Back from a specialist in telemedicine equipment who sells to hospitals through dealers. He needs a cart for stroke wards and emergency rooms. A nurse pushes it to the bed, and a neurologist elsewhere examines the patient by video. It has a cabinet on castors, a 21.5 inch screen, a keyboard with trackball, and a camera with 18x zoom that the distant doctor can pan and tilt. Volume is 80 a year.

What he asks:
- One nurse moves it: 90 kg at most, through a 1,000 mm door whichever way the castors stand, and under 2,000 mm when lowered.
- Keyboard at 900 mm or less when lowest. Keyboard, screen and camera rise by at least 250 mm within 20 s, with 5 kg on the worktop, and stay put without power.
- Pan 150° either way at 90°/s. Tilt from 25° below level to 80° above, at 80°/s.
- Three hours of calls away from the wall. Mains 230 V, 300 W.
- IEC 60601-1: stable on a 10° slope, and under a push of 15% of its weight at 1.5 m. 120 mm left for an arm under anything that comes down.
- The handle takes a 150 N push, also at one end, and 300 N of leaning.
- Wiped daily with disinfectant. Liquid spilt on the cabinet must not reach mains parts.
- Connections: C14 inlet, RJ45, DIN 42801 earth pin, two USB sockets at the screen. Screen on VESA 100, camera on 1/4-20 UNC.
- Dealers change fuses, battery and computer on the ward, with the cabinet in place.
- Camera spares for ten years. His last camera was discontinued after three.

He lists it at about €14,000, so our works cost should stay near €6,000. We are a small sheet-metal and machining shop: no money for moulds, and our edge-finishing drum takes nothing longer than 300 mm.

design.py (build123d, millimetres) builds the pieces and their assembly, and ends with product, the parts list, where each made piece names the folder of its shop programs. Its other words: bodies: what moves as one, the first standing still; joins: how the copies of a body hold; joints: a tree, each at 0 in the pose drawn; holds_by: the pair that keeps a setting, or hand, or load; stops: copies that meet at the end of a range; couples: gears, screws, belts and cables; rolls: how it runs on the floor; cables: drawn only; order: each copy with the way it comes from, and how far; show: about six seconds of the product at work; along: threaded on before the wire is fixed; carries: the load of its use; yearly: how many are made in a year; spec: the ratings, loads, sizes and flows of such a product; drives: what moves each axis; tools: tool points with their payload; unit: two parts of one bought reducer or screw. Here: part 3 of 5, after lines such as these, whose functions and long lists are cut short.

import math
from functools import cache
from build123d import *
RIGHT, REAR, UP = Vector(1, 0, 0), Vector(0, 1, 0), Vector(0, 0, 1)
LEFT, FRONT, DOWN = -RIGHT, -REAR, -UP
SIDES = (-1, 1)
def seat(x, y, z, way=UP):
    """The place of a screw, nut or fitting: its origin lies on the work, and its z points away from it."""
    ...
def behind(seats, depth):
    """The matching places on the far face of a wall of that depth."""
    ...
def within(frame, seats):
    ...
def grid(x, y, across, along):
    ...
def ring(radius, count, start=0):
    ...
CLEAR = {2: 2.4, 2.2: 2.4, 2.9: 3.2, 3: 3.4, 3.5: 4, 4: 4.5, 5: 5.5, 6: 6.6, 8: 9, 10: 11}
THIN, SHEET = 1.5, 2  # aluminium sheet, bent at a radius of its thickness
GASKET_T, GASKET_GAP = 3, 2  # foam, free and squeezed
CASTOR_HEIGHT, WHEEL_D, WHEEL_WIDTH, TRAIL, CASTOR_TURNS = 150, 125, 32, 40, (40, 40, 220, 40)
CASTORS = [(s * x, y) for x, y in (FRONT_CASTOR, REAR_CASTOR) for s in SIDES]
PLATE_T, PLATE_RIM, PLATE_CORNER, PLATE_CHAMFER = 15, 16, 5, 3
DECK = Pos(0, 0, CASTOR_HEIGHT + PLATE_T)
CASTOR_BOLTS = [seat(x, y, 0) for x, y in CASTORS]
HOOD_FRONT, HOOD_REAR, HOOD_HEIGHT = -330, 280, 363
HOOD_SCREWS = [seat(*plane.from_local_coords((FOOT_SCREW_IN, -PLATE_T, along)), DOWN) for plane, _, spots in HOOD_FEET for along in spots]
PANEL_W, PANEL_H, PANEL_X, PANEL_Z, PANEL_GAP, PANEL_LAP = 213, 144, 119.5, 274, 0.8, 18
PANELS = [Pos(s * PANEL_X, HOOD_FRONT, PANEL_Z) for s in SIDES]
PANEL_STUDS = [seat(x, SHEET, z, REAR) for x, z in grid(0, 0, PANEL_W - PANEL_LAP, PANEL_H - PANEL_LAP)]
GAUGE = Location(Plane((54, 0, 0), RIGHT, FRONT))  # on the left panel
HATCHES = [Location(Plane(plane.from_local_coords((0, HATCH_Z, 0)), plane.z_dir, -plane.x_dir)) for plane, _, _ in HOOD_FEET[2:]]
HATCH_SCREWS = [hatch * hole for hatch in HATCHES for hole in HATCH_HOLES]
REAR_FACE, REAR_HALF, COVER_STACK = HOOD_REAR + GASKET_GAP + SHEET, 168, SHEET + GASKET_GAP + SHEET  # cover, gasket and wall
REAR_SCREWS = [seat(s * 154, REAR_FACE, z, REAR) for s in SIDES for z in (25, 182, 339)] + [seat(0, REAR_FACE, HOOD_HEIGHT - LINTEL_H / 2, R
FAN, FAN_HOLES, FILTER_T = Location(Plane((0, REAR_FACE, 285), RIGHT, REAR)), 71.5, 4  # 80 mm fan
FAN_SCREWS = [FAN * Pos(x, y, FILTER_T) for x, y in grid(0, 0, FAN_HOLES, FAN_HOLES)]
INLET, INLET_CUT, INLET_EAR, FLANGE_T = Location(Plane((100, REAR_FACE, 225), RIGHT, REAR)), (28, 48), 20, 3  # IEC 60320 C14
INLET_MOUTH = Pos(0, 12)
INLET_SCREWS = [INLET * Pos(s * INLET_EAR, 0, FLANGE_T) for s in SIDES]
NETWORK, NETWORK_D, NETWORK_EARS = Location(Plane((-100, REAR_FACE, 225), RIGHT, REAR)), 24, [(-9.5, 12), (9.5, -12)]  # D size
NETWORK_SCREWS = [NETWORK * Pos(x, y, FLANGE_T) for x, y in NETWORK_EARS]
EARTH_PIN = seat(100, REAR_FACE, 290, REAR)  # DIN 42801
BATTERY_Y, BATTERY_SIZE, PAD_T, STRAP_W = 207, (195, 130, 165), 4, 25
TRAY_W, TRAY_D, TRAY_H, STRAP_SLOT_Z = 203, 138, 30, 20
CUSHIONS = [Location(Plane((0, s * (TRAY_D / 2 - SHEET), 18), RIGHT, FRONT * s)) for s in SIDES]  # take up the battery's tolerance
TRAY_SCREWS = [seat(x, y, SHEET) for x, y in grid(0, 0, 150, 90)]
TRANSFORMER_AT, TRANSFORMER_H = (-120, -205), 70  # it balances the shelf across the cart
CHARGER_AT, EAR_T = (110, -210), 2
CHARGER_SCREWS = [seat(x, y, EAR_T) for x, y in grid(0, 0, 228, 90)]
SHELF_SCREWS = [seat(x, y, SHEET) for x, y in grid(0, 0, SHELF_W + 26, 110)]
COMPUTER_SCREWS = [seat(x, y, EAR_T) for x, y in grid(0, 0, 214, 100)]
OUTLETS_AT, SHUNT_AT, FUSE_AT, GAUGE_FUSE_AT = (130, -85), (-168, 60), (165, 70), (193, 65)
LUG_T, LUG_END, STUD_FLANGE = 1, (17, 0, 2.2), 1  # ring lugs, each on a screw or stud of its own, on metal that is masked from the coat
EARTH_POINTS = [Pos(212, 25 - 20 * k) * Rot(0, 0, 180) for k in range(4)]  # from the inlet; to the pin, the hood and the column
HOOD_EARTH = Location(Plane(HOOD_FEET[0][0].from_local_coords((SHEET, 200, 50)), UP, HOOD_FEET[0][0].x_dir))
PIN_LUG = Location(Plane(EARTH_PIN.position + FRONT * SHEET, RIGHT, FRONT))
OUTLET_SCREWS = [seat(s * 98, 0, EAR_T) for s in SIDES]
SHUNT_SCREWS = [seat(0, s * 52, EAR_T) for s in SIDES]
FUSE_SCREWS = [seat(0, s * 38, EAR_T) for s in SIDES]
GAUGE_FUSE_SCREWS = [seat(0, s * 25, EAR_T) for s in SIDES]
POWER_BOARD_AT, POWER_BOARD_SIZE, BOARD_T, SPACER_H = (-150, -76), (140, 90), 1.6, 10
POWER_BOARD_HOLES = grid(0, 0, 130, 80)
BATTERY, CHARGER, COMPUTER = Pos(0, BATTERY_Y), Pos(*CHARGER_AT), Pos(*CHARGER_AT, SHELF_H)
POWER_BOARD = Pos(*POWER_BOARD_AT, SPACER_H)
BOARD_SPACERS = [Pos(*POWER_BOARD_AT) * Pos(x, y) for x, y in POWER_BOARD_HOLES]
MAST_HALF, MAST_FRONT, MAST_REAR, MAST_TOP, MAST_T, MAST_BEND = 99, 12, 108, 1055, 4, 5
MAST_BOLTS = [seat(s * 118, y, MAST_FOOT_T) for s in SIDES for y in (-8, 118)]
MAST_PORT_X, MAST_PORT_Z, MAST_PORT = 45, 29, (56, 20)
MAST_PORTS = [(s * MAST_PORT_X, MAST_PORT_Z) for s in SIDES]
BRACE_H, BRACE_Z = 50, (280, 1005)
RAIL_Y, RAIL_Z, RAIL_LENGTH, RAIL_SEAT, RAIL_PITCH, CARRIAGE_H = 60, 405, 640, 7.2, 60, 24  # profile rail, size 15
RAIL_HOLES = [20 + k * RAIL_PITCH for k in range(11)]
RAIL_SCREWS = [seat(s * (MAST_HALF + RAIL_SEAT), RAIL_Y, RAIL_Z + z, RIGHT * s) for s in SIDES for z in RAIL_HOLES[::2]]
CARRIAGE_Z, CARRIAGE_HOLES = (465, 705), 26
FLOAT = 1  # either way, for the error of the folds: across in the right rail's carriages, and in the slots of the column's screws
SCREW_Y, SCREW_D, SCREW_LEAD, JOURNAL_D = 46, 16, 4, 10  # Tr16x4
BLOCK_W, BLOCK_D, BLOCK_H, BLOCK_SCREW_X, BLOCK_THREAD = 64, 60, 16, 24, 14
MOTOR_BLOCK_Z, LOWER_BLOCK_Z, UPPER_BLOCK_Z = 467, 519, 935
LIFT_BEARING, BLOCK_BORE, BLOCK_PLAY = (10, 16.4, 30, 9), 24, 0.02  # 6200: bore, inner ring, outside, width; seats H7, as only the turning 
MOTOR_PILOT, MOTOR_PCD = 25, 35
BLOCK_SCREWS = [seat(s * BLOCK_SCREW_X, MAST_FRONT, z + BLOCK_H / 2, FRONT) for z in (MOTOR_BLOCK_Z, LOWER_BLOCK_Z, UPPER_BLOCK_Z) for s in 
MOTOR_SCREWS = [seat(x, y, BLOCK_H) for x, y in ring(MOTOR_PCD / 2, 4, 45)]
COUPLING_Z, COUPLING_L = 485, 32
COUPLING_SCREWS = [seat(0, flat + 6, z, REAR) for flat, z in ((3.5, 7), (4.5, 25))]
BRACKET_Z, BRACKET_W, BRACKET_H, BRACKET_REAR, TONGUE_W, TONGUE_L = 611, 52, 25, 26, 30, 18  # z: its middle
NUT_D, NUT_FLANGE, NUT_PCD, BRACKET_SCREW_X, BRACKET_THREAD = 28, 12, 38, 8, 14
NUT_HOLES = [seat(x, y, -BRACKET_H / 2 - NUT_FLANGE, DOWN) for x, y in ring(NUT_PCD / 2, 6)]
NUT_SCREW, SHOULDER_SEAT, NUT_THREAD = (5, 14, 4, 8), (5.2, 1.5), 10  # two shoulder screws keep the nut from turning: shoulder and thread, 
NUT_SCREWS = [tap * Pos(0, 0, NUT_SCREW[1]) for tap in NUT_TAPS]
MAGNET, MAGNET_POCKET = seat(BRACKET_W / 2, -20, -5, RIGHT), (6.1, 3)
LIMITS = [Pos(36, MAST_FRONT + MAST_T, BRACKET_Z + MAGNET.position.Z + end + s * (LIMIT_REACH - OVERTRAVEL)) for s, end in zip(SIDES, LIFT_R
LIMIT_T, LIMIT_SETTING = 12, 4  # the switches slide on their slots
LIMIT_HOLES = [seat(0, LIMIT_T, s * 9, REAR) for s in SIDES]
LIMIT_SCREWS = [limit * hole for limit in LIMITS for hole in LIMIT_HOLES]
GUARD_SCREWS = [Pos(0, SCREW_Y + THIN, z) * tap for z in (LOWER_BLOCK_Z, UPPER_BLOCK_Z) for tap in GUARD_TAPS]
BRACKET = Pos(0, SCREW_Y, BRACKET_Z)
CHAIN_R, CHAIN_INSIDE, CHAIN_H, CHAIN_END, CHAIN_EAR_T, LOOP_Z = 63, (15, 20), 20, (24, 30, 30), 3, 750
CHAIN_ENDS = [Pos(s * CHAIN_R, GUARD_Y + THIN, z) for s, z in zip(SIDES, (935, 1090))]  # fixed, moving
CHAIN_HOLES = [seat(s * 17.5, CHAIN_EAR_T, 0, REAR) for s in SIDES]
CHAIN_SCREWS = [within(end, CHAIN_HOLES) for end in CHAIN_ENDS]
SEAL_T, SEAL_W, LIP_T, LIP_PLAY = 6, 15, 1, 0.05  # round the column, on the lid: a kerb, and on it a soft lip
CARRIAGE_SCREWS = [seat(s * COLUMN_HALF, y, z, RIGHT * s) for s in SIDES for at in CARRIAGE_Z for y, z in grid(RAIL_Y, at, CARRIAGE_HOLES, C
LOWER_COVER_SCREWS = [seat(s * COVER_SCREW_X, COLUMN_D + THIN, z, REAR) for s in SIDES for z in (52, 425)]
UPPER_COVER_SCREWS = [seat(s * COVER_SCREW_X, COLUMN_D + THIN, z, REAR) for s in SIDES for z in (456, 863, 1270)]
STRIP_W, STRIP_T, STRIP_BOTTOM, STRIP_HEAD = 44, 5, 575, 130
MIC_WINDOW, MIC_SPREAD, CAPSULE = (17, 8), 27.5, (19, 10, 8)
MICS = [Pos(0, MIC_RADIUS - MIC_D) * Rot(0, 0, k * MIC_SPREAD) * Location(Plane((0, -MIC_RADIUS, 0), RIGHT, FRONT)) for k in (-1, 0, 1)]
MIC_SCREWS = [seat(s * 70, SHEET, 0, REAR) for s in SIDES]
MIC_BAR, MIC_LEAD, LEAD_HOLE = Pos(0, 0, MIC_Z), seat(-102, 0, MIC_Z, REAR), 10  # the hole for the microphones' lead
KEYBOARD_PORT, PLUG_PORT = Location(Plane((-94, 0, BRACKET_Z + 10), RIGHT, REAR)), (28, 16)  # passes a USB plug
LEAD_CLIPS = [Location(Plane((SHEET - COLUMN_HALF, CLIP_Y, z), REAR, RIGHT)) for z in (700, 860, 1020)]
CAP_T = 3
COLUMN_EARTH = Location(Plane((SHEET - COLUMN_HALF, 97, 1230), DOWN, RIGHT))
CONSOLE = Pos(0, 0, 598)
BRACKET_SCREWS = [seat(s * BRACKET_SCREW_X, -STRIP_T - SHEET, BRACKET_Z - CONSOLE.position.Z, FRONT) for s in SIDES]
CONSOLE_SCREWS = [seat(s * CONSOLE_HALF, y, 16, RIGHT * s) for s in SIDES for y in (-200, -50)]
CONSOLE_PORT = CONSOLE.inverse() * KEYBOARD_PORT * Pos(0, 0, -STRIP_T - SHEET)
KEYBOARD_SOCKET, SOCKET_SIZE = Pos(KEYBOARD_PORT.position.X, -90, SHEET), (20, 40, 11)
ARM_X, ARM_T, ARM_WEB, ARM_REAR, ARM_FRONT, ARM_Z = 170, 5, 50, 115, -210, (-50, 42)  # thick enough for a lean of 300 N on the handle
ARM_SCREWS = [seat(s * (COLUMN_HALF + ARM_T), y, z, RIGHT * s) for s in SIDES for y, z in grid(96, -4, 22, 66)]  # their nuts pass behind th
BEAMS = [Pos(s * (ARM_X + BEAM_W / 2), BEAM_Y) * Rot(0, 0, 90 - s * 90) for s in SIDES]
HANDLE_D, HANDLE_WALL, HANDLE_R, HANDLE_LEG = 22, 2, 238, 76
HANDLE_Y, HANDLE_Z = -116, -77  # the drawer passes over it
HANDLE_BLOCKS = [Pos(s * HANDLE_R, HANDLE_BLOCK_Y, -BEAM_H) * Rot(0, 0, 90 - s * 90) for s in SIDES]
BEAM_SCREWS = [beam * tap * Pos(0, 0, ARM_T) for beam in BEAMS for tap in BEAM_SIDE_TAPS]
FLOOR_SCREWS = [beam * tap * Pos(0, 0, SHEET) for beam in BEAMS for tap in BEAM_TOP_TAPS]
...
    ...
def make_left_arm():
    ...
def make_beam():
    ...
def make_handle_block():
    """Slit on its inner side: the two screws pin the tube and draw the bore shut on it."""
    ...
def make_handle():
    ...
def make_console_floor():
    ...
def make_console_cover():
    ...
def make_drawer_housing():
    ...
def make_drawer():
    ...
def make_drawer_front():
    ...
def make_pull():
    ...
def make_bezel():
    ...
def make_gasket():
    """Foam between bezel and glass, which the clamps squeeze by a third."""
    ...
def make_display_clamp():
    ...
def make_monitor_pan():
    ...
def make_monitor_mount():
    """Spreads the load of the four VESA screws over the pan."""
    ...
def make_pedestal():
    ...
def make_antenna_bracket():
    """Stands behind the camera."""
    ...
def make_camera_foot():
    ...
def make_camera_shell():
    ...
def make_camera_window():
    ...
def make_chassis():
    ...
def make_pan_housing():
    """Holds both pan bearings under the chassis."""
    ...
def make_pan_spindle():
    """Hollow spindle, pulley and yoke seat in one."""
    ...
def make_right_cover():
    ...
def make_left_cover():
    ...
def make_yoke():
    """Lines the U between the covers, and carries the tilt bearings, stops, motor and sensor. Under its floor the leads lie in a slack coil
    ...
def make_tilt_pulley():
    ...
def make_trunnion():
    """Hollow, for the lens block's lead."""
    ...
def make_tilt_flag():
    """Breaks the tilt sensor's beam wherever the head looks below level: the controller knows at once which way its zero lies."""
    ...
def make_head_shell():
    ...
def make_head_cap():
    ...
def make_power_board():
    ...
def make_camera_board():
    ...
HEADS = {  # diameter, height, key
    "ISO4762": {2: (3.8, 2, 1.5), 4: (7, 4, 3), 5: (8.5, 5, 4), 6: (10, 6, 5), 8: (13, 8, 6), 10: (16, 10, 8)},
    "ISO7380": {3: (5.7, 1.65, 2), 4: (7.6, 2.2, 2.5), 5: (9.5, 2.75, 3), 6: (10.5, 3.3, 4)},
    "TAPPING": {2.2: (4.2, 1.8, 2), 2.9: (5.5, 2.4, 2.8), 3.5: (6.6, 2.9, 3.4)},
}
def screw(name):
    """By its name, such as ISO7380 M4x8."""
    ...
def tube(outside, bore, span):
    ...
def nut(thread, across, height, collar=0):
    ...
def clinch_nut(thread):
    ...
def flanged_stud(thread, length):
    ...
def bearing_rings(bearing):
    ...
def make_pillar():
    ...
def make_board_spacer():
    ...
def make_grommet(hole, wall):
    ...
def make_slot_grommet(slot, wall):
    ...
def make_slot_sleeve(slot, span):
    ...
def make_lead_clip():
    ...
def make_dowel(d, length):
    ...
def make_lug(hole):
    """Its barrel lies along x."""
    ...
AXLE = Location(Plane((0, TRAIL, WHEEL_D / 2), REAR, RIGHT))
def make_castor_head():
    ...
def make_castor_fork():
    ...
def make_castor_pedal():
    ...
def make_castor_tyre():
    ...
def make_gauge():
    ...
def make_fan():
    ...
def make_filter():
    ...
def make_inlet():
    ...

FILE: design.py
def make_inlet_boot():
    """Shrouds the inlet's live tabs. Its collar is stretched over the inlet's body, by 5% across."""
    with BuildPart() as boot:
        raised(oblong(*(size + 3 for size in INLET_CUT), 3.5), Plane.XY, (-44, -SHEET))
        raised(oblong(*INLET_CUT, 2), Plane.XY, (-42.5, -10), Mode.SUBTRACT)
        raised(oblong(*(size - 2 for size in INLET_CUT), 1.3), Plane.XY, (-10, -SHEET), Mode.SUBTRACT)
        holes([Pos(0, 0, -42.5)], 8, 1.5)
        holes([Pos(8, -15, -42.5)], 4, 1.5)
    return boot.part


def make_cord_plug():
    with BuildPart() as plug:
        raised(oblong(24.3, 16.3, 2), Plane.XY, (-13, FLANGE_T))
        raised(oblong(28, 20, 4), Plane.XY, (FLANGE_T, 30))
        turned([(0, 30), (8, 30), (5, 50), (0, 50)])
    return plug.part


def make_panel_socket(mouth):
    """Of the usual D size, for a hole of 24 and two screws on 19 x 24."""
    with BuildPart() as socket:
        raised(oblong(26, 31, 3.5), Plane.XY, (0, FLANGE_T))
        rounds(HERE, NETWORK_D - 0.4, (-28, 0))
        block(about(mouth[0]), about(mouth[1]), (-11, FLANGE_T), Mode.SUBTRACT)
        holes([Pos(x, y) for x, y in NETWORK_EARS], CLEAR[3], 0, FLANGE_T)
    return socket.part


def make_earth_pin():
    with BuildPart() as pin:
        turned([(0, -15), (3, -15), (3, 0), (7, 0), (7, 3), (3, 3), (3, 17), (2, 18), (0, 18)])
    return pin.part


def boxed_unit(size, screws, thread, terminals=()):
    """A housing on a flanged base, with terminal blocks (x, y, z spans)."""
    reach = [max(size[k] / 2, *(abs(tuple(s.position)[k]) + 6 for s in screws)) for k in (0, 1)]
    with BuildPart() as unit:
        raised(oblong(size[0], size[1], 3), Plane.XY, (EAR_T, size[2]))
        raised(oblong(2 * reach[0], 2 * reach[1], 3), Plane.XY, (0, EAR_T))
        holes(screws, CLEAR[thread], EAR_T)
        for spans in terminals:
            block(*spans)
    return unit.part


def make_battery():
    width, depth, height = BATTERY_SIZE
    with BuildPart() as battery:
        raised(oblong(width - 2, depth - 2, 4), Plane.XY, (0, height - 22))
        raised(oblong(width, depth, 5), Plane.XY, (height - 22, height))
        rounds([Pos(s * 75, -45) for s in SIDES], 16, (height, height + 8))
    return battery.part


def make_strap():
    top, wall, t = SHEET + PAD_T + BATTERY_SIZE[2], TRAY_W / 2, 1.2
    with BuildPart() as strap:
        half = [(wall - SHEET, STRAP_SLOT_Z - t), (wall + t, STRAP_SLOT_Z - t), (wall + t, TRAY_H + 2), (BATTERY_SIZE[0] / 2 + t, top + t)]
        raised(folded(half + [(-x, z) for x, z in half[::-1]], t, 0.1), Plane.XZ, about(STRAP_W))
        block(about(40), about(STRAP_W + 6), (top + t, top + 8))
    return strap.part


def make_transformer():
    with BuildPart() as core:
        rounds(HERE, 140, (0, TRANSFORMER_H - 2))
        fillet(core.edges(), 12)
        rounds(HERE, 100, (TRANSFORMER_H - 2, TRANSFORMER_H))
        holes(HERE, CLEAR[8], 0, TRANSFORMER_H)
    return core.part


# Lift

def make_rail():
    """Its foot at x = 0."""
    with BuildPart() as rail:
        block((0, 12.5), about(15), (0, RAIL_LENGTH))
        rounds([Pos(9, s * 7.5) for s in SIDES], 3, (0, RAIL_LENGTH), Mode.SUBTRACT)
        heads = [seat(RAIL_SEAT, 0, z, RIGHT) for z in RAIL_HOLES]
        holes(heads, CLEAR[4], RAIL_SEAT, 0)
        holes(heads, 7.5, 0, 6)
    return rail.part


CARRIAGE_TAPS = [seat(CARRIAGE_H, y, z, RIGHT) for y, z in grid(0, 0, CARRIAGE_HOLES, CARRIAGE_HOLES)]


def make_carriage(play=0):
    """A floating one has that play toward its rail. The ends are ramps, which lead the column on."""
    side = [(4.5, -28.5), (CARRIAGE_H - 2, -28.5), (CARRIAGE_H, -20), (CARRIAGE_H, 20), (CARRIAGE_H - 2, 28.5), (4.5, 28.5)]
    with BuildPart() as carriage:
        raised(outline(side), Plane.XZ, about(34))
        block((0, 12.55 + play), about(15.1), about(57), Mode.SUBTRACT)
        if not play:
            rounds([Pos(9, s * 7.5) for s in SIDES], 2.9, about(57))
        holes(CARRIAGE_TAPS, 4, 7)
    return carriage.part


def make_chain_end():
    with BuildPart() as end:
        block(about(CHAIN_END[0]), (0, CHAIN_END[1]), about(CHAIN_END[2]))
        raised(oblong(46, 16, 3), Plane.XZ, (-CHAIN_EAR_T, 0))
        block(about(CHAIN_INSIDE[0]), about(CHAIN_INSIDE[1], CHAIN_END[1] / 2), about(CHAIN_END[2]), Mode.SUBTRACT)
        holes(CHAIN_HOLES, CLEAR[4], CHAIN_EAR_T)
    return end.part


def make_lift_motor():
    with BuildPart() as motor:
        turned([(0, -112), (19, -112), (20, -110), (20, -45), (21, -45), (21, 0), (MOTOR_PILOT / 2 - 0.02, 0), (MOTOR_PILOT / 2 - 0.02, 3),
                (4.03, 3), (4.03, -15), (0, -15)])
        holes([Pos(x, y) for x, y in ring(MOTOR_PCD / 2, 4, 45)], 4, 10, 0)
    return motor.part


def make_lift_motor_shaft():
    with BuildPart() as shaft:
        turned([(0, -15), (4, -15), (4, 32.5), (3.5, 33), (0, 33)])
        block(about(8), (3.5, 5), (14, 33), Mode.SUBTRACT)
    return shaft.part


def make_coupling():
    with BuildPart() as coupling:
        turned([(4, 0), (12, 0), (12, 11), (11, 11), (11, 21), (12, 21), (12, COUPLING_L), (JOURNAL_D / 2, COUPLING_L), (JOURNAL_D / 2, 17), (4, 17)])
        holes(COUPLING_SCREWS, 4, 8, 4)
    return coupling.part


def make_set_screw():
    with BuildPart() as part:
        turned([(0, -6), (1.5, -6), (2, -5.5), (2, 0), (0, 0)])
        hexagon(2, (-2, 0), Mode.SUBTRACT)
    return part.part


def make_lead_screw():
    """Bought with its ends machined and its journals ground to k5; heights from the deck."""
    journal, end, low, top = (JOURNAL_D + 0.005) / 2, COUPLING_Z + 18, LOWER_BLOCK_Z + BLOCK_H, UPPER_BLOCK_Z + LIFT_BEARING[3] + 1
    with BuildPart() as lead_screw:
        turned([(0, end), (journal - 0.5, end), (journal, end + 0.5), (journal, low), (SCREW_D / 2, low), (SCREW_D / 2, UPPER_BLOCK_Z),
                (journal, UPPER_BLOCK_Z), (journal, top - 0.5), (journal - 0.5, top), (0, top)])
        block(about(12), (JOURNAL_D / 2 - 0.5, 6), (end, end + 12), Mode.SUBTRACT)
    return lead_screw.part


def make_lead_nut():
    low = -BRACKET_H / 2
    with BuildPart() as lead_nut:
        turned([(SCREW_D / 2 + 0.05, low - NUT_FLANGE), (24, low - NUT_FLANGE), (24, low), (NUT_D / 2 - 0.03, low), (NUT_D / 2 - 0.03, low + 32),
                (SCREW_D / 2 + 0.05, low + 32)])
        holes(NUT_HOLES, 6, NUT_FLANGE)
    return lead_nut.part


def make_shoulder_screw():
    shoulder, length, thread, reach = NUT_SCREW
    with BuildPart() as part:
        turned([(0, -length - reach), (thread / 2 - 0.5, -length - reach), (thread / 2, 0.5 - length - reach), (thread / 2, -length), (shoulder / 2, -length),
                (shoulder / 2, 0), (4.5, 0), (4.5, 3.5), (4, 4), (0, 4)])
        hexagon(2.5, (1.5, 4), Mode.SUBTRACT)
    return part.part


def make_limit_switch():
    with BuildPart() as switch:
        raised(oblong(14, 32, 2), Plane.XZ, (-LIMIT_T, 0))
        slots = oblong(CLEAR[3], CLEAR[3] + LIMIT_SETTING, CLEAR[3] / 2, [(0, hole.position.Z) for hole in LIMIT_HOLES])
        raised(slots, Plane.XZ, (-LIMIT_T, 0), Mode.SUBTRACT)
    return switch.part


# Console

def make_handle_plug():
    stem, rib = HANDLE_D / 2 - HANDLE_WALL - 1, HANDLE_D / 2 - HANDLE_WALL + 0.04  # free, the ribs are 19 across; drawn bent in the bore
    ribs = [point for z in (-8, -5) for point in ((stem, z), (rib, z + 1), (rib, z + 2), (stem, z + 2))]
    with BuildPart() as plug:
        turned([(0, -8), *ribs, (stem, 0), (HANDLE_D / 2, 0), (HANDLE_D / 2, 2), (HANDLE_D / 2 - 2, 3), (0, 3)])
    return plug.part


def make_slide_outer():
    with BuildPart() as outer:
        block((1, SLIDE_T), about(SLIDE_L), about(27))
        block((0, SLIDE_T - 5), (-SLIDE_L / 2, SLIDE_L / 2 - 4), about(18.1), Mode.SUBTRACT)
        block((2, SLIDE_T - 6), (SLIDE_L / 2 - 12 - DRAWER_TRAVEL, SLIDE_L / 2 - 4), about(22.4), Mode.SUBTRACT)
        holes([seat(SLIDE_T, y, 0, RIGHT) for y in SLIDE_HOLES], 4, 5)
    return outer.part


def make_slide_inner():
    with BuildPart() as inner:
        block((0, SLIDE_T - 5.05), (-SLIDE_L / 2, SLIDE_L / 2 - 4), about(18))
        block((2.1, SLIDE_T - 6.1), (SLIDE_L / 2 - 12, SLIDE_L / 2 - 4), about(22))
        holes([seat(0, y, 0, LEFT) for y in SLIDE_HOLES], 4, 6)
    return inner.part


def key_shapes(play):
    centres = {1: list(MOUSE_KEYS)}
    for y, row in KEY_ROWS.items():
        for k, width in enumerate(row):
            if width > 0:
                centres.setdefault(width, []).append((KEY_LEFT + KEY_PITCH * (sum(map(abs, row[:k])) + width / 2), y))
    return Sketch([face for width, places in centres.items() for face in oblong(width * KEY_PITCH - KEY_GAP + play, KEY_D + play, 2.5, places).faces()])


def make_keyboard():
    with BuildPart() as case:
        raised(oblong(KEYBOARD_W, KEYBOARD_D, 1.5), Plane.XY, (-THIN, 0))
        raised(oblong(KEYBOARD_W + 36, KEYBOARD_D + 12, 4), Plane.XY, (-THIN - 2, -THIN))
        raised(oblong(KEYBOARD_W, KEYBOARD_D, 4), Plane.XY, (-16, -THIN - 2))
        raised(oblong(KEYBOARD_W - 20, KEYBOARD_D - 10, 4), Plane.XY, (-16, -THIN - 2), Mode.SUBTRACT)
        raised(key_shapes(1), Plane.XY, (-THIN - 2, 0), Mode.SUBTRACT)
        raised(oblong(*LAMPS, 1, [LAMPS_AT]), Plane.XY, (-1, 0), Mode.SUBTRACT)
        holes([Pos(*BALL_AT)], BALL_RING, 4)
        holes(KEYBOARD_STUDS, CLEAR[4], 0, 2)
    return case.part


def make_keys():
    with BuildPart() as keys:
        raised(oblong(KEYBOARD_W - 20, KEYBOARD_D - 10, 4), Plane.XY, (-14, -THIN - 2))
        raised(key_shapes(0), Plane.XY, (-THIN - 2, 1.2))
        holes([Pos(*BALL_AT)], BALL_RING, 14)
    return keys.part


def make_ball_ring():
    with BuildPart() as cup:
        turned([(0, -32), (BALL_RING / 2, -32), (BALL_RING / 2, 0.5), (BALL_RING / 2 - 1, 1.5), (0, 1.5)])
        with Locations((0, 0, -9)):
            Sphere(BALL_D / 2 + 0.05, mode=Mode.SUBTRACT)
    return cup.part


def make_ball():
    with BuildPart() as ball:
        Sphere(BALL_D / 2)
    return ball.part


def slab(size, span, radius=0.5):
    with BuildPart() as part:
        raised(oblong(*size, radius), Plane.XY, span)
    return part.part


# Monitor

def make_selector():
    with BuildPart() as body:
        turned([(0, -42), (10, -42), (10, -16), (11, -16), (11, 0), (15, 0), (15, 7), (13.5, 9), (4.05, 9), (4.05, 0), (0, 0)])
    return body.part


def make_selector_lever():
    with BuildPart() as lever:
        turned([(0, 0), (4, 0), (4, 9.2), (12.5, 9.2), (11.5, 12), (0, 12)])
        raised(outline([(-13, 10), (26, 10), (26, 22), (-13, 24)], 1.8), Plane.XZ, about(8))
    return lever.part


def make_button():
    with BuildPart() as button:
        turned([(0, -34), (10, -34), (10, -16), (11, -16), (11, 0), (14.5, 0), (14.5, 1), (12, 2.5), (11, 2.5), (11, 1), (8, 1), (8, 2.5), (0, 2.5)])
    return button.part

def make_speaker():
    with BuildPart() as speaker:
        raised(oblong(100, 44, 6), Plane.XY, (0, 22))
        raised(oblong(72, 36, 18), Plane.XY, (0, 3), Mode.SUBTRACT)
        holes([Pos(x, y) for x, y in SPEAKER_HOLES], 3, 0, 8)
    return speaker.part


def bought_board(size, screws, hole, parts):
    """A board with its chips and sockets (x, y, width, depth, height)."""
    with BuildPart() as board:
        raised(oblong(*size, 2), Plane.XY, (0, BOARD_T))
        for x, y, width, depth, height in parts:
            block(about(width, x), about(depth, y), (BOARD_T, BOARD_T + height))
        holes([Pos(x, y) for x, y in screws], hole, 0, BOARD_T)
    return board.part


# Camera

def make_antenna():
    """On its socket's seat, x up: a ribbed sleeve, the knuckle with its rivet, and the whip leaning inward."""
    whip = Pos(0, 0, ANTENNA_REACH) * Rot(0, 90 + ANTENNA_LEAN, 0)
    with BuildPart() as rod:
        turned([(0, -6), (5, -6), (6.2, -4), (6.2, 70), (3.8, 112), (3.4, ANTENNA_L), (0, ANTENNA_L)])
        fillet(rod.faces().sort_by(Axis.Z)[-1].edges(), 2.5)
        for z in (8, 13):  # seams of knuckle and cover
            turned(rectangle((5.7, 7), about(0.8, z)), Mode.SUBTRACT)
        rounds([seat(0, 0, 0, REAR)], 4, about(13.4))
    with BuildPart() as antenna:
        turned([(3.175, 3), (5.5, 3), (5.5, 19), (4.5, 20), (4.5, ANTENNA_REACH), (0, ANTENNA_REACH), (0, SMA_L), (3.175, SMA_L)])
        holes([seat(x, y, 13) for x, y in ring(5.7, 12)], 1.2, 10, 0)
        add(whip * rod.part)
    return antenna.part


def make_antenna_socket():
    with BuildPart() as socket:
        hexagon(8, (-THIN - 2.5, -THIN))
        turned([(0, -12), (2, -12), (2, -THIN - 2), (3.175, -THIN - 2), (3.175, SMA_L), (0, SMA_L)])
    return socket.part


def make_m8_socket():
    thread, inside, outside = M8_SOCKET
    with BuildPart() as socket:
        rounds(HERE, thread, (-inside, outside))
        hexagon(10, (0, 3))
    return socket.part


def make_tripod_screw():
    with BuildPart() as part:
        turned([(0, -9.5), (2.6, -9.5), (3.175, -8.9), (3.175, 0), (5.5, 0), (5.5, 0.6), (2.8, 3.3), (0, 3.3)])
        hexagon(4, (1.4, 3.3), Mode.SUBTRACT)
    return part.part


def make_stepper():
    with BuildPart() as stepper:
        turned([(0, -STEPPER_L), (STEPPER_D / 2, -STEPPER_L), (STEPPER_D / 2, 0), (STEPPER_PILOT / 2, 0), (STEPPER_PILOT / 2, 1), (2.03, 1),
                (2.03, -10), (0, -10)])
        raised(oblong(STEPPER_EARS + 7, 7, 3.5), Plane.XY, (-STEPPER_EAR_T, 0))
        holes(STEPPER_SCREWS, 3.2, STEPPER_EAR_T)
        rounds(HERE, 4.06, (-10, 1), Mode.SUBTRACT)
    return stepper.part


def make_stepper_shaft():
    with BuildPart() as shaft:
        turned([(0, -10), (2, -10), (2, 8.7), (1.7, 9), (0, 9)])
    return shaft.part


def make_motor_pulley():
    """From the middle of its teeth; it comes pressed on the motor's shaft."""
    tip, edge = tip_radius(MOTOR_TEETH), BELT_W / 2 + 0.2
    with BuildPart() as pulley:
        turned([(2, -edge - 0.5), (tip + 1.2, -edge - 0.5), (tip + 1.2, -edge), (tip, -edge), (tip, edge), (tip + 1.2, edge),
                (tip + 1.2, edge + 0.5), (2, edge + 0.5)])
        tooth_gaps(MOTOR_TEETH, (-edge, edge))
    return pulley.part


def belt_loop(large, small, centres):
    lean = math.asin((large - small) / centres)
    touch = [[Vector(at + r * math.sin(lean), s * r * math.cos(lean)) for s in SIDES] for at, r in ((0, large), (centres, small))]
    with BuildSketch() as loop:
        with BuildLine():
            ThreePointArc(touch[0][0], (-large, 0), touch[0][1])
            ThreePointArc(touch[1][0], (centres + small, 0), touch[1][1])
            for a, b in zip(*touch):
                Line(a, b)
        make_face()
    return loop.sketch


def make_belt(teeth, centres):
    """The motor is toward +x. Only its back is drawn, lying on the tips of both pulleys."""
    large, small = tip_radius(teeth), tip_radius(MOTOR_TEETH)
    with BuildPart() as belt:
        raised(belt_loop(large + BELT_T, small + BELT_T, centres) - belt_loop(large, small, centres), Plane.XY, about(BELT_W))
    return belt.part


def make_light_gate():
    """The slot runs along x; one ear takes a screw from above, the other from the side."""
    with BuildPart() as gate:
        block((-11.5, 3), about(9), (0, 2))
        block((0, 11), (-4.5, -2.5), (0, 6))
        block(about(6), about(9), (0, 11))
        block(about(7), about(3), (6, 11), Mode.SUBTRACT)
        holes([SENSOR_DOWN], CLEAR[2], 2)
        holes([SENSOR_ACROSS], CLEAR[2.2], 2)
    return gate.part


def make_lens_block():
    width, length, height = LENS_BLOCK
    with BuildPart() as zoom:
        raised(oblong(width, height, 5), Plane.XZ, [-y for y in length])
        block(about(LENS_SOCKET[0]), (length[1], length[1] + LENS_SOCKET[1]), about(LENS_SOCKET[2]))
        rounds([seat(0, 0, 0, FRONT)], LENS_D, (-length[0], -LENS_FRONT - 1))
        rounds([seat(0, 0, 0, FRONT)], LENS_D - 10, (-LENS_FRONT - 5, -LENS_FRONT), Mode.SUBTRACT)
        holes(LENS_SCREWS, 2, 9)
    return zoom.part


def make_front_lens():
    with BuildPart() as lens:
        with BuildSketch(Plane.XZ):
            with BuildLine():
                Polyline((0, 3), (0, 0), (LENS_D / 2 - 5, 0), (LENS_D / 2 - 5, 0.8))
                RadiusArc((LENS_D / 2 - 5, 0.8), (0, 3), -49)
            make_face()
        revolve(axis=Axis.Z)
    return lens.part


# Where things stand in the cart

AT_CONSOLE, AT_MONITOR, AT_PEDESTAL = DECK * CONSOLE, DECK * MONITOR, DECK * PEDESTAL
AT_CAMERA, AT_KEYBOARD, AT_ANTENNAS = AT_PEDESTAL * CAMERA, AT_CONSOLE * KEYBOARD, AT_PEDESTAL * ANTENNA_BRACKET
AT_HEAD, AT_BRACKET, AT_SCREW = AT_CAMERA * HEAD, DECK * BRACKET, DECK * Pos(0, SCREW_Y)
AT_CASTORS = [Pos(x, y) * Rot(0, 0, turn) for (x, y), turn in zip(CASTORS, CASTOR_TURNS)]
AT_RAILS = [DECK * Pos(s * MAST_HALF, RAIL_Y) * Rot(0, 0, 90 - s * 90) for s in SIDES]
AT_BLOCKS = [AT_SCREW * Pos(0, 0, LOWER_BLOCK_Z), AT_SCREW * Pos(0, 0, UPPER_BLOCK_Z + BLOCK_H) * Rot(0, 180, 0)]
AT_LIFT_MOTOR, AT_COUPLING, AT_GAUGE = AT_SCREW * Pos(0, 0, MOTOR_BLOCK_Z), AT_SCREW * Pos(0, 0, COUPLING_Z), DECK * PANELS[0] * GAUGE
AT_SCREEN = AT_MONITOR * Location(Plane((0, MONITOR_FRONT + BEZEL_LIP, SCREEN_Z), RIGHT, REAR))
AT_STEPPERS = within(AT_CAMERA, [PAN_MOTOR, TILT_MOTOR])
AT_CHASSIS_TOP = AT_CAMERA * Pos(0, 0, CHASSIS_Z + CHASSIS_T)
AT_TRUNNIONS = within(AT_CAMERA, TILT_AXIS)
AT_JOINT_BEARINGS = ([AT_CAMERA * Pos(0, 0, CHASSIS_Z - k * JOINT_BEARING[3]) for k in (2, 1)]
                     + [side * Pos(0, 0, SLOT_HALF + BEARING_LIP) for side in AT_TRUNNIONS])
AT_PAN_BELT, AT_TILT_BELT = AT_CAMERA * Pos(0, 0, PAN_PULLEY_Z + TEETH_W / 2), AT_TRUNNIONS[1] * Pos(0, 0, TILT_PULLEY_X + TEETH_W / 2)
AT_MOTOR_PULLEYS = [AT_PAN_BELT * Pos(0, PAN_CENTRES), AT_TILT_BELT * Pos(-TILT_CENTRES, 0)]
AT_PANEL_SOCKETS = within(AT_CAMERA, PANEL_SOCKETS.values())


def above(seats, height):
    return [place * Pos(0, 0, height) for place in seats]


def on(frame, points, height=0):
    return [frame * Pos(x, y, height) for x, y in points]


PANEL_SEATS = [DECK * panel * stud for panel in PANELS for stud in PANEL_STUDS]
EARTH_STUDS = within(DECK, [HOOD_EARTH, COLUMN_EARTH])
COVER_SCREWS = within(DECK, LOWER_COVER_SCREWS + UPPER_COVER_SCREWS)

# Screws, nuts and studs: their standard size and their places. The castors' bolts, the spindle's nut, the set screws
# and all machine screws of the lift and the camera go in with medium threadlocker
FASTENERS = {
    "Castor bolt": ("ISO4762 M10x30", within(DECK, CASTOR_BOLTS)),
    "Hood screw": ("ISO7380 M5x20", within(DECK, HOOD_SCREWS)),
    "Hood nut": ("CLINCH M5", behind(within(DECK, HOOD_SCREWS), PLATE_T + SHEET)),
    "Panel stud": ("WELDED M4x8", PANEL_SEATS),
    "Panel nut": ("ISO10511 M4", above(PANEL_SEATS, SHEET)),
    "Rear screw": ("ISO7380 M4x10", within(DECK, REAR_SCREWS)),
    "Rear nut": ("CLINCH M4", behind(within(DECK, REAR_SCREWS), COVER_STACK)),
    "Hatch screw": ("ISO7380 M4x10", within(DECK, HATCH_SCREWS)),
    "Hatch nut": ("CLINCH M4", behind(within(DECK, HATCH_SCREWS), COVER_STACK)),
    "Fan screw": ("ISO7380 M4x40", within(DECK, FAN_SCREWS)),
    "Fan nut": ("ISO10511 M4", behind(within(DECK, FAN_SCREWS), FILTER_T + SHEET + 25)),
    "Socket screw": ("ISO7380 M3x10", within(DECK, INLET_SCREWS + NETWORK_SCREWS)),
    "Socket nut": ("CLINCH M3", behind(within(DECK, INLET_SCREWS), FLANGE_T + SHEET)),
    "Network nut": ("ISO10511 M3", behind(within(DECK, NETWORK_SCREWS), FLANGE_T + SHEET)),
    "Pin nut": ("ISO4032 M6", above([DECK * PIN_LUG], LUG_T)),
    "Earth screw": ("ISO7380 M5x12", above(within(DECK, EARTH_POINTS), LUG_T)),
    "Earth stud": ("FLANGED M5x12", EARTH_STUDS),
    "Earth nut": ("ISO10511 M5", above(EARTH_STUDS, STUD_FLANGE + LUG_T)),
    "Tray screw": ("ISO7380 M5x12", within(DECK * BATTERY, TRAY_SCREWS)),
    "Shelf screw": ("ISO7380 M5x12", within(DECK * CHARGER, SHELF_SCREWS)),
    "Unit screw": ("ISO7380 M4x10", within(DECK, DECK_TAPS[4])),
    "Computer screw": ("ISO7380 M4x8", within(DECK * COMPUTER, COMPUTER_SCREWS)),
    "Shelf nut": ("CLINCH M4", behind(within(DECK * COMPUTER, COMPUTER_SCREWS), EAR_T + SHEET)),
    "Transformer bolt": ("ISO4762 M8x80", on(DECK, [TRANSFORMER_AT], TRANSFORMER_H)),
    "Power board screw": ("ISO7380 M3x6", on(DECK * POWER_BOARD, POWER_BOARD_HOLES, BOARD_T)),
    "Mast bolt": ("ISO4762 M8x25", within(DECK, MAST_BOLTS)),
    "Rail screw": ("ISO4762 M4x14", within(DECK, RAIL_SCREWS)),
    "Rail nut": ("CLINCH M4", behind(within(DECK, RAIL_SCREWS), RAIL_SEAT + MAST_T)),
    "Block screw": ("ISO7380 M6x16", within(DECK, BLOCK_SCREWS)),
    "Lift motor screw": ("ISO4762 M4x25", within(AT_LIFT_MOTOR, MOTOR_SCREWS)),
    "Limit screw": ("ISO7380 M3x20", within(DECK, LIMIT_SCREWS)),
    "Limit nut": ("CLINCH M3", behind(within(DECK, LIMIT_SCREWS), LIMIT_T + MAST_T)),
    "Guard screw": ("ISO7380 M4x8", within(DECK, GUARD_SCREWS)),
    "Chain screw": ("ISO7380 M4x8", within(DECK, CHAIN_SCREWS[0] + CHAIN_SCREWS[1])),
    "Chain nut": ("CLINCH M4", [nut for screws, t in zip(CHAIN_SCREWS, (THIN, SHEET)) for nut in behind(within(DECK, screws), CHAIN_EAR_T + t)]),
    "Lead nut screw": ("SHOULDER 5x14", within(AT_BRACKET, NUT_SCREWS)),
    "Carriage screw": ("ISO7380 M4x8", within(DECK, CARRIAGE_SCREWS)),
    "Lower cover screw": ("ISO7380 M4x8", within(DECK, LOWER_COVER_SCREWS)),
    "Upper cover screw": ("ISO7380 M4x8", within(DECK, UPPER_COVER_SCREWS)),
    "Cover nut": ("CLINCH M4", behind(COVER_SCREWS, THIN + SHEET)),
    "Strip screw": ("ISO7380 M4x6", within(DECK, STRIP_SCREWS)),
    "Microphone screw": ("TAPPING 3.5x13", within(DECK * MIC_BAR, MIC_SCREWS)),
    "Bracket screw": ("ISO7380 M6x20", within(AT_CONSOLE, BRACKET_SCREWS)),
    "Arm screw": ("ISO7380 M6x12", within(AT_CONSOLE, ARM_SCREWS)),
    "Arm nut": ("CLINCH M6", behind(within(AT_CONSOLE, ARM_SCREWS), ARM_T + SHEET)),
    "Beam screw": ("ISO7380 M6x16", within(AT_CONSOLE, BEAM_SCREWS)),
    "Floor screw": ("ISO7380 M5x12", within(AT_CONSOLE, FLOOR_SCREWS)),
    "Handle screw": ("ISO4762 M6x80", within(AT_CONSOLE, HANDLE_SCREWS)),
    "Housing screw": ("ISO7380 M4x8", within(AT_CONSOLE, HOUSING_SCREWS)),
    "Housing nut": ("CLINCH M4", behind(within(AT_CONSOLE, HOUSING_SCREWS), 2 * SHEET)),
    "Slide screw": ("ISO7380 M4x6", within(AT_CONSOLE, SLIDE_SCREWS)),
    "Drawer screw": ("ISO7380 M4x6", within(AT_CONSOLE, DRAWER_SCREWS)),
    "Pull screw": ("ISO7380 M3x8", within(AT_CONSOLE, PULL_SCREWS)),
    "Console screw": ("ISO7380 M4x8", within(AT_CONSOLE, CONSOLE_SCREWS)),
    "Console nut": ("CLINCH M4", behind(within(AT_CONSOLE, CONSOLE_SCREWS), THIN + SHEET)),
    "Keyboard stud": ("WELDED M4x8", within(AT_KEYBOARD, KEYBOARD_STUDS)),
    "Keyboard nut": ("ISO10511 M4", above(within(AT_KEYBOARD, KEYBOARD_STUDS), 2)),
    "Clamp screw": ("TAPPING 3.5x13", within(AT_MONITOR, CLAMP_SCREWS)),
    "Bezel screw": ("ISO7380 M3x8", within(AT_MONITOR, BEZEL_SCREWS)),
    "Bezel insert": ("INSERT M3x6", above(within(AT_MONITOR, BEZEL_SCREWS), -SPIGOT_IN)),
    "VESA screw": ("ISO7380 M4x16", within(AT_MONITOR, VESA_SCREWS)),
    "VESA nut": ("CLINCH M4", behind(within(AT_MONITOR, VESA_SCREWS), MOUNT_T + THIN + STRIP_T + SHEET)),
    "Speaker screw": ("ISO7380 M3x8", within(AT_MONITOR, SPEAKER_SCREWS)),
    "Standoff": ("STANDOFF M3x10", on(AT_MONITOR * CONTROLLER, CONTROLLER_HOLES)),
    "USB screw": ("ISO7380 M3x10", within(AT_MONITOR, USB_SCREWS)),
    "USB nut": ("ISO10511 M3", behind(within(AT_MONITOR, USB_SCREWS), FLANGE_T + THIN)),
    "Controller screw": ("ISO7380 M3x6", on(AT_MONITOR * CONTROLLER, CONTROLLER_HOLES, STANDOFF_H + BOARD_T)),
    "Pedestal stud": ("WELDED M4x10", behind(on(AT_PEDESTAL, PILLARS, PEDESTAL_H), THIN)),
    "Pillar screw": ("ISO7380 M4x10", behind(on(AT_PEDESTAL, PILLARS), CAP_T)),
    "Antenna bracket screw": ("ISO7380 M3x6", within(AT_ANTENNAS, ANTENNA_SCREWS)),
    "Antenna bracket nut": ("CLINCH M3", behind(within(AT_ANTENNAS, ANTENNA_SCREWS), 2 * THIN)),
    "Chassis screw": ("TAPPING 2.9x9.5", within(AT_CAMERA, CHASSIS_SCREWS)),
    "Foot screw": ("TAPPING 2.9x13", within(AT_CAMERA, FOOT_SCREWS)),
    "Front screw": ("TAPPING 2.9x9.5", [AT_CAMERA * FRONT_SCREW]),
    "Camera board screw": ("TAPPING 2.2x6.5", on(AT_CAMERA * CAMERA_BOARD, CAMERA_BOARD_HOLES, BOARD_T)
                           + on(AT_CAMERA * VIDEO_BOARD, VIDEO_BOARD_HOLES, BOARD_T)),
    "Pan housing screw": ("ISO7380 M3x6", within(AT_CHASSIS_TOP, HOUSING_TAPS)),
    "Pan motor washer": ("ISO7089 M2", within(AT_STEPPERS[0], STEPPER_SCREWS)),
    "Pan motor screw": ("ISO4762 M2x4", above(within(AT_STEPPERS[0], STEPPER_SCREWS), WASHER_T)),
    "Pan sensor screw": ("ISO4762 M2x4", [AT_CAMERA * PAN_SENSOR * SENSOR_DOWN]),
    "Spindle nut": ("ISO4035 M12x1", behind(AT_JOINT_BEARINGS[:1], 0)),
    "Spindle screw": ("TAPPING 2.9x13", within(AT_CAMERA, SPINDLE_SCREWS)),
    "Turret screw": ("TAPPING 2.2x9.5", within(AT_CAMERA, TURRET_SCREWS)),
    "Tilt motor washer": ("ISO7089 M2", within(AT_STEPPERS[1], STEPPER_SCREWS)),
    "Tilt motor screw": ("TAPPING 2.2x9.5", above(within(AT_STEPPERS[1], STEPPER_SCREWS), WASHER_T)),
    "Tilt sensor screw": ("TAPPING 2.2x9.5", [AT_CAMERA * TILT_SENSOR * SENSOR_ACROSS]),
    "Trunnion screw": ("TAPPING 2.2x16", [side * place for side in AT_TRUNNIONS for place in TRUNNION_SCREWS]),
    "Lens screw": ("ISO4762 M2x8", within(AT_HEAD, LENS_SCREWS)),
    "Head screw": ("TAPPING 2.2x9.5", within(AT_HEAD, HEAD_SCREWS)),
}


@cache
def standard_part(name):
    kind, size = name.split()
    if kind in HEADS:
        return screw(name)
    if kind == "SHOULDER":
        return make_shoulder_screw()
    thread, _, length = size[1:].partition("x")
    thread, length = int(thread), float(length or 0)
    if kind == "CLINCH":
        return clinch_nut(thread)
    if kind == "FLANGED":
        return flanged_stud(thread, length)
    if kind == "ISO7089":
        return tube(5, 2.2, (0, WASHER_T))
    if kind in ("ISO4032", "ISO4035", "ISO10511"):
        return nut(thread, *{3: (5.5, 2.4, 1.6), 4: (7, 3.2, 1.8), 5: (8, 4.7, 1.5), 6: (10, 5.2), 12: (18, 6)}[thread])
    return tube(*{"WELDED": (thread, 0, (0, length)), "STANDOFF": (4.2, thread, (0, length)), "INSERT": (thread + 1, thread, (-length, 0))}[kind])


def copies(piece, places):
    return [place * piece for place in places]


def fasteners(name):
    size, places = FASTENERS[name]
    return copies(standard_part(size), places)


if __name__ == "__main__":
    lift_inner, lift_outer = bearing_rings(LIFT_BEARING)
    joint_inner, joint_outer = bearing_rings(JOINT_BEARING)
    axles, lift_bearings = [castor * AXLE for castor in AT_CASTORS], above(AT_BLOCKS, BLOCK_H - LIFT_BEARING[3])
    switches = within(AT_MONITOR, [SELECTOR, BUTTON])
    assembly = Compound(children=[
        DECK * make_base_plate(),  # Base plate-1
        *copies(make_castor_head(), AT_CASTORS),  # Castor head
        *copies(make_castor_fork(), AT_CASTORS),  # Castor fork
        *copies(make_castor_pedal(), AT_CASTORS),  # Castor pedal
        *copies(tube(88, 8.1, about(WHEEL_WIDTH + 3.6)), axles),  # Castor hub
        *copies(tube(WHEEL_D - 16, 88, about(WHEEL_WIDTH)), axles),  # Castor rim
        *copies(make_castor_tyre(), axles),  # Castor tyre
        DECK * make_hood(),  # Hood-1
        DECK * Pos(0, 0, HOOD_HEIGHT) * make_lid(),  # Lid-1
        DECK * make_lintel(),  # Lintel-1
        DECK * Pos(0, 0, HOOD_HEIGHT + SHEET) * make_column_seal(),  # Column seal-1
        DECK * Pos(0, 0, HOOD_HEIGHT + SHEET + SEAL_T) * make_column_lip(),  # Column lip-1
        *copies(make_hatch(), within(DECK, HATCHES)),  # Hatch
        *copies(make_hatch_gasket(), within(DECK, HATCHES)),  # Hatch gasket
        DECK * Pos(0, HOOD_FRONT + SHEET, PANEL_Z) * make_panel_frame(),  # Panel frame-1
        DECK * PANELS[0] * make_gauge_panel(),  # Gauge panel-1
        DECK * PANELS[1] * make_front_panel(),  # Front panel-1
        AT_GAUGE * make_gauge(),  # Battery gauge-1
        *copies(tube(62, 52, (0, 8)), behind([AT_GAUGE], SHEET)),  # Gauge nut
        DECK * make_rear_panel(),  # Rear panel-1
        DECK * make_rear_gasket(),  # Rear gasket-1
        DECK * FAN * Pos(0, 0, -SHEET) * make_fan(),  # Fan-1
        DECK * FAN * make_filter(),  # Fan filter-1
        DECK * INLET * make_inlet(),  # Mains inlet-1
        DECK * INLET * make_inlet_boot(),  # Inlet boot-1
        DECK * INLET * INLET_MOUTH * make_cord_plug(),  # Cord plug-1
        DECK * NETWORK * make_panel_socket((12, 9)),  # Network socket-1
        DECK * EARTH_PIN * make_earth_pin(),  # Earth pin-1
        DECK * PIN_LUG * make_lug(6),  # Pin lug-1
        *copies(make_lug(5), within(DECK, EARTH_POINTS) + above(EARTH_STUDS, STUD_FLANGE)),  # Earth lug
        DECK * BATTERY * make_battery_tray(),  # Battery tray-1
        DECK * BATTERY * make_battery_pad(),  # Battery pad-1
        *copies(slab((150, 20), (0, (TRAY_D - BATTERY_SIZE[1]) / 2 - SHEET + 1)), within(DECK * BATTERY, CUSHIONS)),  # Battery cushion
        DECK * BATTERY * Pos(0, 0, SHEET + PAD_T) * make_battery(),  # Battery-1
        DECK * BATTERY * make_strap(),  # Battery strap-1
        DECK * Pos(*TRANSFORMER_AT) * make_transformer(),  # Transformer-1
        DECK * CHARGER * boxed_unit((215, 115, 50), CHARGER_SCREWS, 4, [(about(150), (57, 68), (8, 26))]),  # Charger-1
        DECK * CHARGER * make_shelf(),  # Shelf-1
        DECK * COMPUTER * boxed_unit((200, 140, 52), COMPUTER_SCREWS, 4, [(about(170), (69, 73), (12, 34))]),  # Computer-1
        DECK * Pos(*OUTLETS_AT) * boxed_unit((180, 45, 40), OUTLET_SCREWS, 4, [(about(26, k * 40 - 60), about(20), (40, 43)) for k in range(4)]),  # Outlet strip-1
        DECK * Pos(*OUTLETS_AT) * make_splash_guard(),  # Splash guard-1
        DECK * Pos(*SHUNT_AT) * boxed_unit((40, 88, 20), SHUNT_SCREWS, 4, [(about(20), about(24, s * 30), (20, 36)) for s in SIDES]),  # Shunt-1
        DECK * Pos(*FUSE_AT) * boxed_unit((30, 60, 26), FUSE_SCREWS, 4),  # Main fuse-1
        DECK * Pos(*GAUGE_FUSE_AT) * boxed_unit((14, 40, 18), GAUGE_FUSE_SCREWS, 4),  # Gauge fuse-1
        *copies(make_board_spacer(), within(DECK, BOARD_SPACERS)),  # Board spacer
        DECK * POWER_BOARD * make_power_board(),  # Power board-1
        DECK * make_mast_foot(),  # Mast foot-1
        DECK * make_mast(),  # Mast-1
        *copies(make_mast_brace(), [DECK * Pos(0, MAST_REAR, z) for z in BRACE_Z]),  # Mast brace
        *copies(make_rail(), above(AT_RAILS, RAIL_Z)),  # Rail
        *copies(make_carriage(), [AT_RAILS[0] * Pos(0, 0, z) for z in CARRIAGE_Z]),  # Carriage
        *copies(make_carriage(FLOAT), [AT_RAILS[1] * Pos(0, 0, z) for z in CARRIAGE_Z]),  # Floating carriage
        AT_LIFT_MOTOR * make_motor_block(),  # Motor block-1
        AT_LIFT_MOTOR * make_lift_motor(),  # Lift motor-1
        AT_LIFT_MOTOR * make_lift_motor_shaft(),  # Lift motor shaft-1
        AT_COUPLING * make_coupling(),  # Coupling-1
        *copies(make_set_screw(), within(AT_COUPLING, COUPLING_SCREWS)),  # Set screw
        *copies(make_bearing_block(), AT_BLOCKS),  # Bearing block
        *copies(lift_outer, lift_bearings),  # Lift bearing outer
        *copies(lift_inner, lift_bearings),  # Lift bearing inner
        AT_SCREW * make_lead_screw(),  # Lead screw-1
        AT_BRACKET * make_lead_nut(),  # Lead nut-1
        AT_BRACKET * make_nut_bracket(),  # Nut bracket-1
        AT_BRACKET * MAGNET * Pos(0, 0, -3) * tube(6, 0, (0, 3)),  # Magnet-1
        *copies(make_limit_switch(), within(DECK, LIMITS)),  # Limit switch
        DECK * make_harness_guard(),  # Harness guard-1

        DECK * make_chain_bracket(),  # Chain bracket-1
        *copies(make_chain_end(), within(DECK, CHAIN_ENDS)),  # Chain end
        *copies(make_slot_grommet(MAST_PORT, MAST_T), on(DECK * Location(facing_front(MAST_FRONT + MAST_T)), MAST_PORTS)),  # Mast grommet
        DECK * make_column(),  # Column-1
        AT_PEDESTAL * make_column_cap(),  # Column cap-1
        DECK * make_lower_cover(),  # Lower cover-1
        DECK * make_upper_cover(),  # Upper cover-1
        DECK * make_strip(),  # Strip-1
        *copies(make_grommet(LEAD_HOLE, SHEET), [DECK * MIC_LEAD, AT_CAMERA * CHASSIS_PORT]),  # Lead grommet
        *copies(make_slot_grommet(PLUG_PORT, SHEET), [DECK * KEYBOARD_PORT, AT_CONSOLE * CONSOLE_PORT]),  # Port grommet
        *copies(make_lead_clip(), within(DECK, LEAD_CLIPS)),  # Lead clip
        AT_PEDESTAL * Pos(*CAP_PORT[:2], -CAP_T) * make_grommet(CAP_PORT[2], CAP_T),  # Cap grommet-1
        AT_MONITOR * seat(0, SHEET, 0, FRONT) * make_grommet(MONITOR_PORT, SHEET + STRIP_T + THIN + MOUNT_T),  # Monitor grommet-1
        DECK * MIC_BAR * make_microphone_bar(),  # Microphone bar-1
        *copies(slab(CAPSULE[:2], (-1.5 - CAPSULE[2], -1.5)), within(DECK * MIC_BAR, MICS)),  # Microphone
        AT_CONSOLE * make_left_arm(),  # Left arm-1
        AT_CONSOLE * make_right_arm(),  # Right arm-1
        *copies(make_beam(), within(AT_CONSOLE, BEAMS)),  # Beam
        *copies(make_handle_block(), within(AT_CONSOLE, HANDLE_BLOCKS)),  # Handle block
        AT_CONSOLE * Pos(0, HANDLE_Y, HANDLE_Z) * make_handle(),  # Handle-1
        *copies(make_handle_plug(), [AT_CONSOLE * seat(s * HANDLE_R, HANDLE_Y + HANDLE_LEG, HANDLE_Z, REAR) for s in SIDES]),  # Handle plug
        AT_CONSOLE * make_console_floor(),  # Console floor-1
        AT_CONSOLE * KEYBOARD_SOCKET * slab(SOCKET_SIZE[:2], (0, SOCKET_SIZE[2]), 2),  # Keyboard socket-1
        AT_CONSOLE * make_console_cover(),  # Console cover-1
        AT_CONSOLE * make_drawer_housing(),  # Drawer housing-1
        *copies(make_slide_outer(), within(AT_CONSOLE, SLIDES)),  # Slide outer
        *copies(make_slide_inner(), within(AT_CONSOLE, SLIDES)),  # Slide inner
        AT_CONSOLE * make_drawer(),  # Drawer-1
        AT_CONSOLE * make_drawer_front(),  # Drawer front-1
        AT_CONSOLE * PULL * make_pull(),  # Pull-1
        AT_KEYBOARD * make_keyboard(),  # Keyboard-1
        AT_KEYBOARD * make_keys(),  # Keys-1
        AT_KEYBOARD * Pos(*LAMPS_AT) * slab(LAMPS, (-1, 0.2), 1),  # Keyboard lamps-1
        AT_KEYBOARD * Pos(*BALL_AT) * make_ball_ring(),  # Trackball ring-1
        AT_KEYBOARD * Pos(*BALL_AT, -9) * make_ball(),  # Trackball-1
        AT_MONITOR * make_monitor_pan(),  # Monitor pan-1
        AT_MONITOR * make_monitor_mount(),  # Monitor mount-1
        AT_MONITOR * make_bezel(),  # Bezel-1
        AT_MONITOR * Pos(0, MONITOR_FRONT + BEZEL_LIP, SCREEN_Z) * make_gasket(),  # Gasket-1
        AT_SCREEN * slab((DISPLAY_W, DISPLAY_H), (GASKET_GAP, GASKET_GAP + GLASS_T), 2),  # Glass-1
        AT_SCREEN * slab((DISPLAY_W, DISPLAY_H), (GASKET_GAP + GLASS_T, DISPLAY_BACK - BEZEL_LIP), 2),  # Display-1
        *copies(make_display_clamp(), within(AT_MONITOR, CLAMPS)),  # Display clamp
        switches[0] * make_selector(),  # Lift switch-1
        switches[0] * make_selector_lever(),  # Lift switch lever-1
        switches[1] * make_button(),  # Power button-1
        switches[1] * tube(22, 16, (1, 2.5)),  # Button light-1
        *copies(tube(29, 22, (0, 6)), behind(switches, SWITCH_PANEL)),  # Switch nut
        *copies(make_speaker(), within(AT_MONITOR, SPEAKERS)),  # Speaker
        *copies(make_panel_socket((5.2, 12.6)), within(AT_MONITOR, USB_SOCKETS)),  # USB socket
        AT_MONITOR * CONTROLLER * Pos(0, 0, STANDOFF_H) * bought_board((130, 90), CONTROLLER_HOLES, 3.2, [(-10, 0, 24, 24, 3), (58, 0, 12, 60, 12), (0, -38, 70, 8, 8)]),  # Display controller-1
        AT_PEDESTAL * make_pedestal(),  # Pedestal-1
        AT_PEDESTAL * PEDESTAL_PORT * Pos(0, 0, -THIN) * make_slot_grommet(HDMI_PORT, THIN),  # Pedestal grommet-1
        *copies(make_pillar(), on(AT_PEDESTAL, PILLARS)),  # Pillar
        AT_ANTENNAS * make_antenna_bracket(),  # Antenna bracket-1
        AT_ANTENNAS * Pos(*ANTENNA_PORT_AT, -THIN) * make_slot_grommet(ANTENNA_PORT, 2 * THIN),  # Antenna grommet-1
        *copies(make_antenna_socket(), within(AT_ANTENNAS, ANTENNA_SEATS)),  # Antenna socket
        *copies(nut(6.35, 8, 2), within(AT_ANTENNAS, ANTENNA_SEATS)),  # Antenna nut
        *copies(make_antenna(), within(AT_ANTENNAS, ANTENNA_SEATS)),  # Antenna
        AT_CAMERA * TRIPOD * Pos(0, 0, THIN) * make_tripod_screw(),  # Tripod screw-1
        AT_CAMERA * TRIPOD_POCKET * nut(*TRIPOD_NUT),  # Tripod nut-1
        AT_CAMERA * make_camera_foot(),  # Camera foot-1
        AT_CAMERA * make_camera_shell(),  # Camera shell-1
        AT_CAMERA * make_camera_window(),  # Camera window-1
        AT_CAMERA * CAMERA_BOARD * make_camera_board(),  # Camera board-1
        AT_CAMERA * VIDEO_BOARD * bought_board((40, 40), VIDEO_BOARD_HOLES, 2.4, [(0, 0, 14, 14, 2), HDMI_SOCKET, (0, -16, 18, 6, 5)]),  # Video board-1
        AT_PANEL_SOCKETS[0] * make_m8_socket(),  # Camera socket-1
        AT_PANEL_SOCKETS[1] * make_m8_socket(),  # Serial socket-1
        *copies(nut(M8_SOCKET[0], 10, 2.5), behind(AT_PANEL_SOCKETS, SOCKET_PANEL[1])),  # Camera socket nut
        AT_CAMERA * make_chassis(),  # Chassis-1
        AT_CAMERA * Pos(0, 0, CHASSIS_Z) * make_pan_housing(),  # Pan housing-1
        *copies(joint_outer, AT_JOINT_BEARINGS),  # Joint bearing outer
        *copies(joint_inner, AT_JOINT_BEARINGS),  # Joint bearing inner
        *copies(make_stepper(), AT_STEPPERS),  # Stepper
        *copies(make_stepper_shaft(), AT_STEPPERS),  # Stepper shaft
        *copies(make_motor_pulley(), AT_MOTOR_PULLEYS),  # Motor pulley
        *copies(make_light_gate(), within(AT_CAMERA, [PAN_SENSOR, TILT_SENSOR])),  # Home sensor
        AT_PAN_BELT * Rot(0, 0, 90) * make_belt(PAN_TEETH, PAN_CENTRES),  # Pan belt-1
        AT_CAMERA * make_pan_spindle(),  # Pan spindle-1
        AT_CAMERA * tube(SPINDLE_BORE + 0.2, 6.8, (SPINDLE_END, YOKE_Z + YOKE_PILOT[1])),  # Spindle grommet-1
        AT_CAMERA * make_yoke(),  # Yoke-1
        AT_CAMERA * make_left_cover(),  # Left cover-1
        AT_CAMERA * make_right_cover(),  # Right cover-1
        AT_TILT_BELT * Rot(0, 0, 180) * make_belt(TILT_TEETH, TILT_CENTRES),  # Tilt belt-1
        AT_TRUNNIONS[0] * make_trunnion(),  # Trunnion-1
        AT_TRUNNIONS[0] * make_tilt_flag(),  # Tilt flag-1
        AT_TRUNNIONS[0] * make_slot_sleeve(LEAD_SLOT, (TRUNNION_X, TRUNNION_SEAT - FLAG_T)),  # Trunnion grommet-1
        AT_TRUNNIONS[1] * make_tilt_pulley(),  # Tilt pulley-1
        AT_TRUNNIONS[1] * TILT_STOP * Pos(0, 0, -STOP_PIN[1]) * make_dowel(*STOP_PIN),  # Stop pin-1
        AT_HEAD * make_head_shell(),  # Head shell-1
        AT_HEAD * make_head_cap(),  # Head cap-1
        AT_HEAD * make_lens_block(),  # Lens block-1
        AT_HEAD * seat(0, LENS_FRONT + 5, 0, FRONT) * make_front_lens(),  # Front lens-1
        *fasteners("Castor bolt"),  # Castor bolt
        *fasteners("Hood screw"),  # Hood screw
        *fasteners("Hood nut"),  # Hood nut
        *fasteners("Panel stud"),  # Panel stud
        *fasteners("Panel nut"),  # Panel nut
        *fasteners("Rear screw"),  # Rear screw
        *fasteners("Rear nut"),  # Rear nut
        *fasteners("Hatch screw"),  # Hatch screw
        *fasteners("Hatch nut"),  # Hatch nut
        *fasteners("Fan screw"),  # Fan screw
        *fasteners("Fan nut"),  # Fan nut
        *fasteners("Socket screw"),  # Socket screw
        *fasteners("Socket nut"),  # Socket nut
        *fasteners("Network nut"),  # Network nut
        *fasteners("Pin nut"),  # Pin nut
        *fasteners("Earth stud"),  # Earth stud
        *fasteners("Earth nut"),  # Earth nut
        *fasteners("Earth screw"),  # Earth screw
        *fasteners("Tray screw"),  # Tray screw
        *fasteners("Shelf screw"),  # Shelf screw
        *fasteners("Unit screw"),  # Unit screw
        *fasteners("Computer screw"),  # Computer screw
        *fasteners("Shelf nut"),  # Shelf nut
        *fasteners("Transformer bolt"),  # Transformer bolt
        *fasteners("Power board screw"),  # Power board screw
        *fasteners("Mast bolt"),  # Mast bolt
        *fasteners("Rail screw"),  # Rail screw
        *fasteners("Rail nut"),  # Rail nut
        *fasteners("Block screw"),  # Block screw
        *fasteners("Lift motor screw"),  # Lift motor screw
        *fasteners("Limit screw"),  # Limit screw
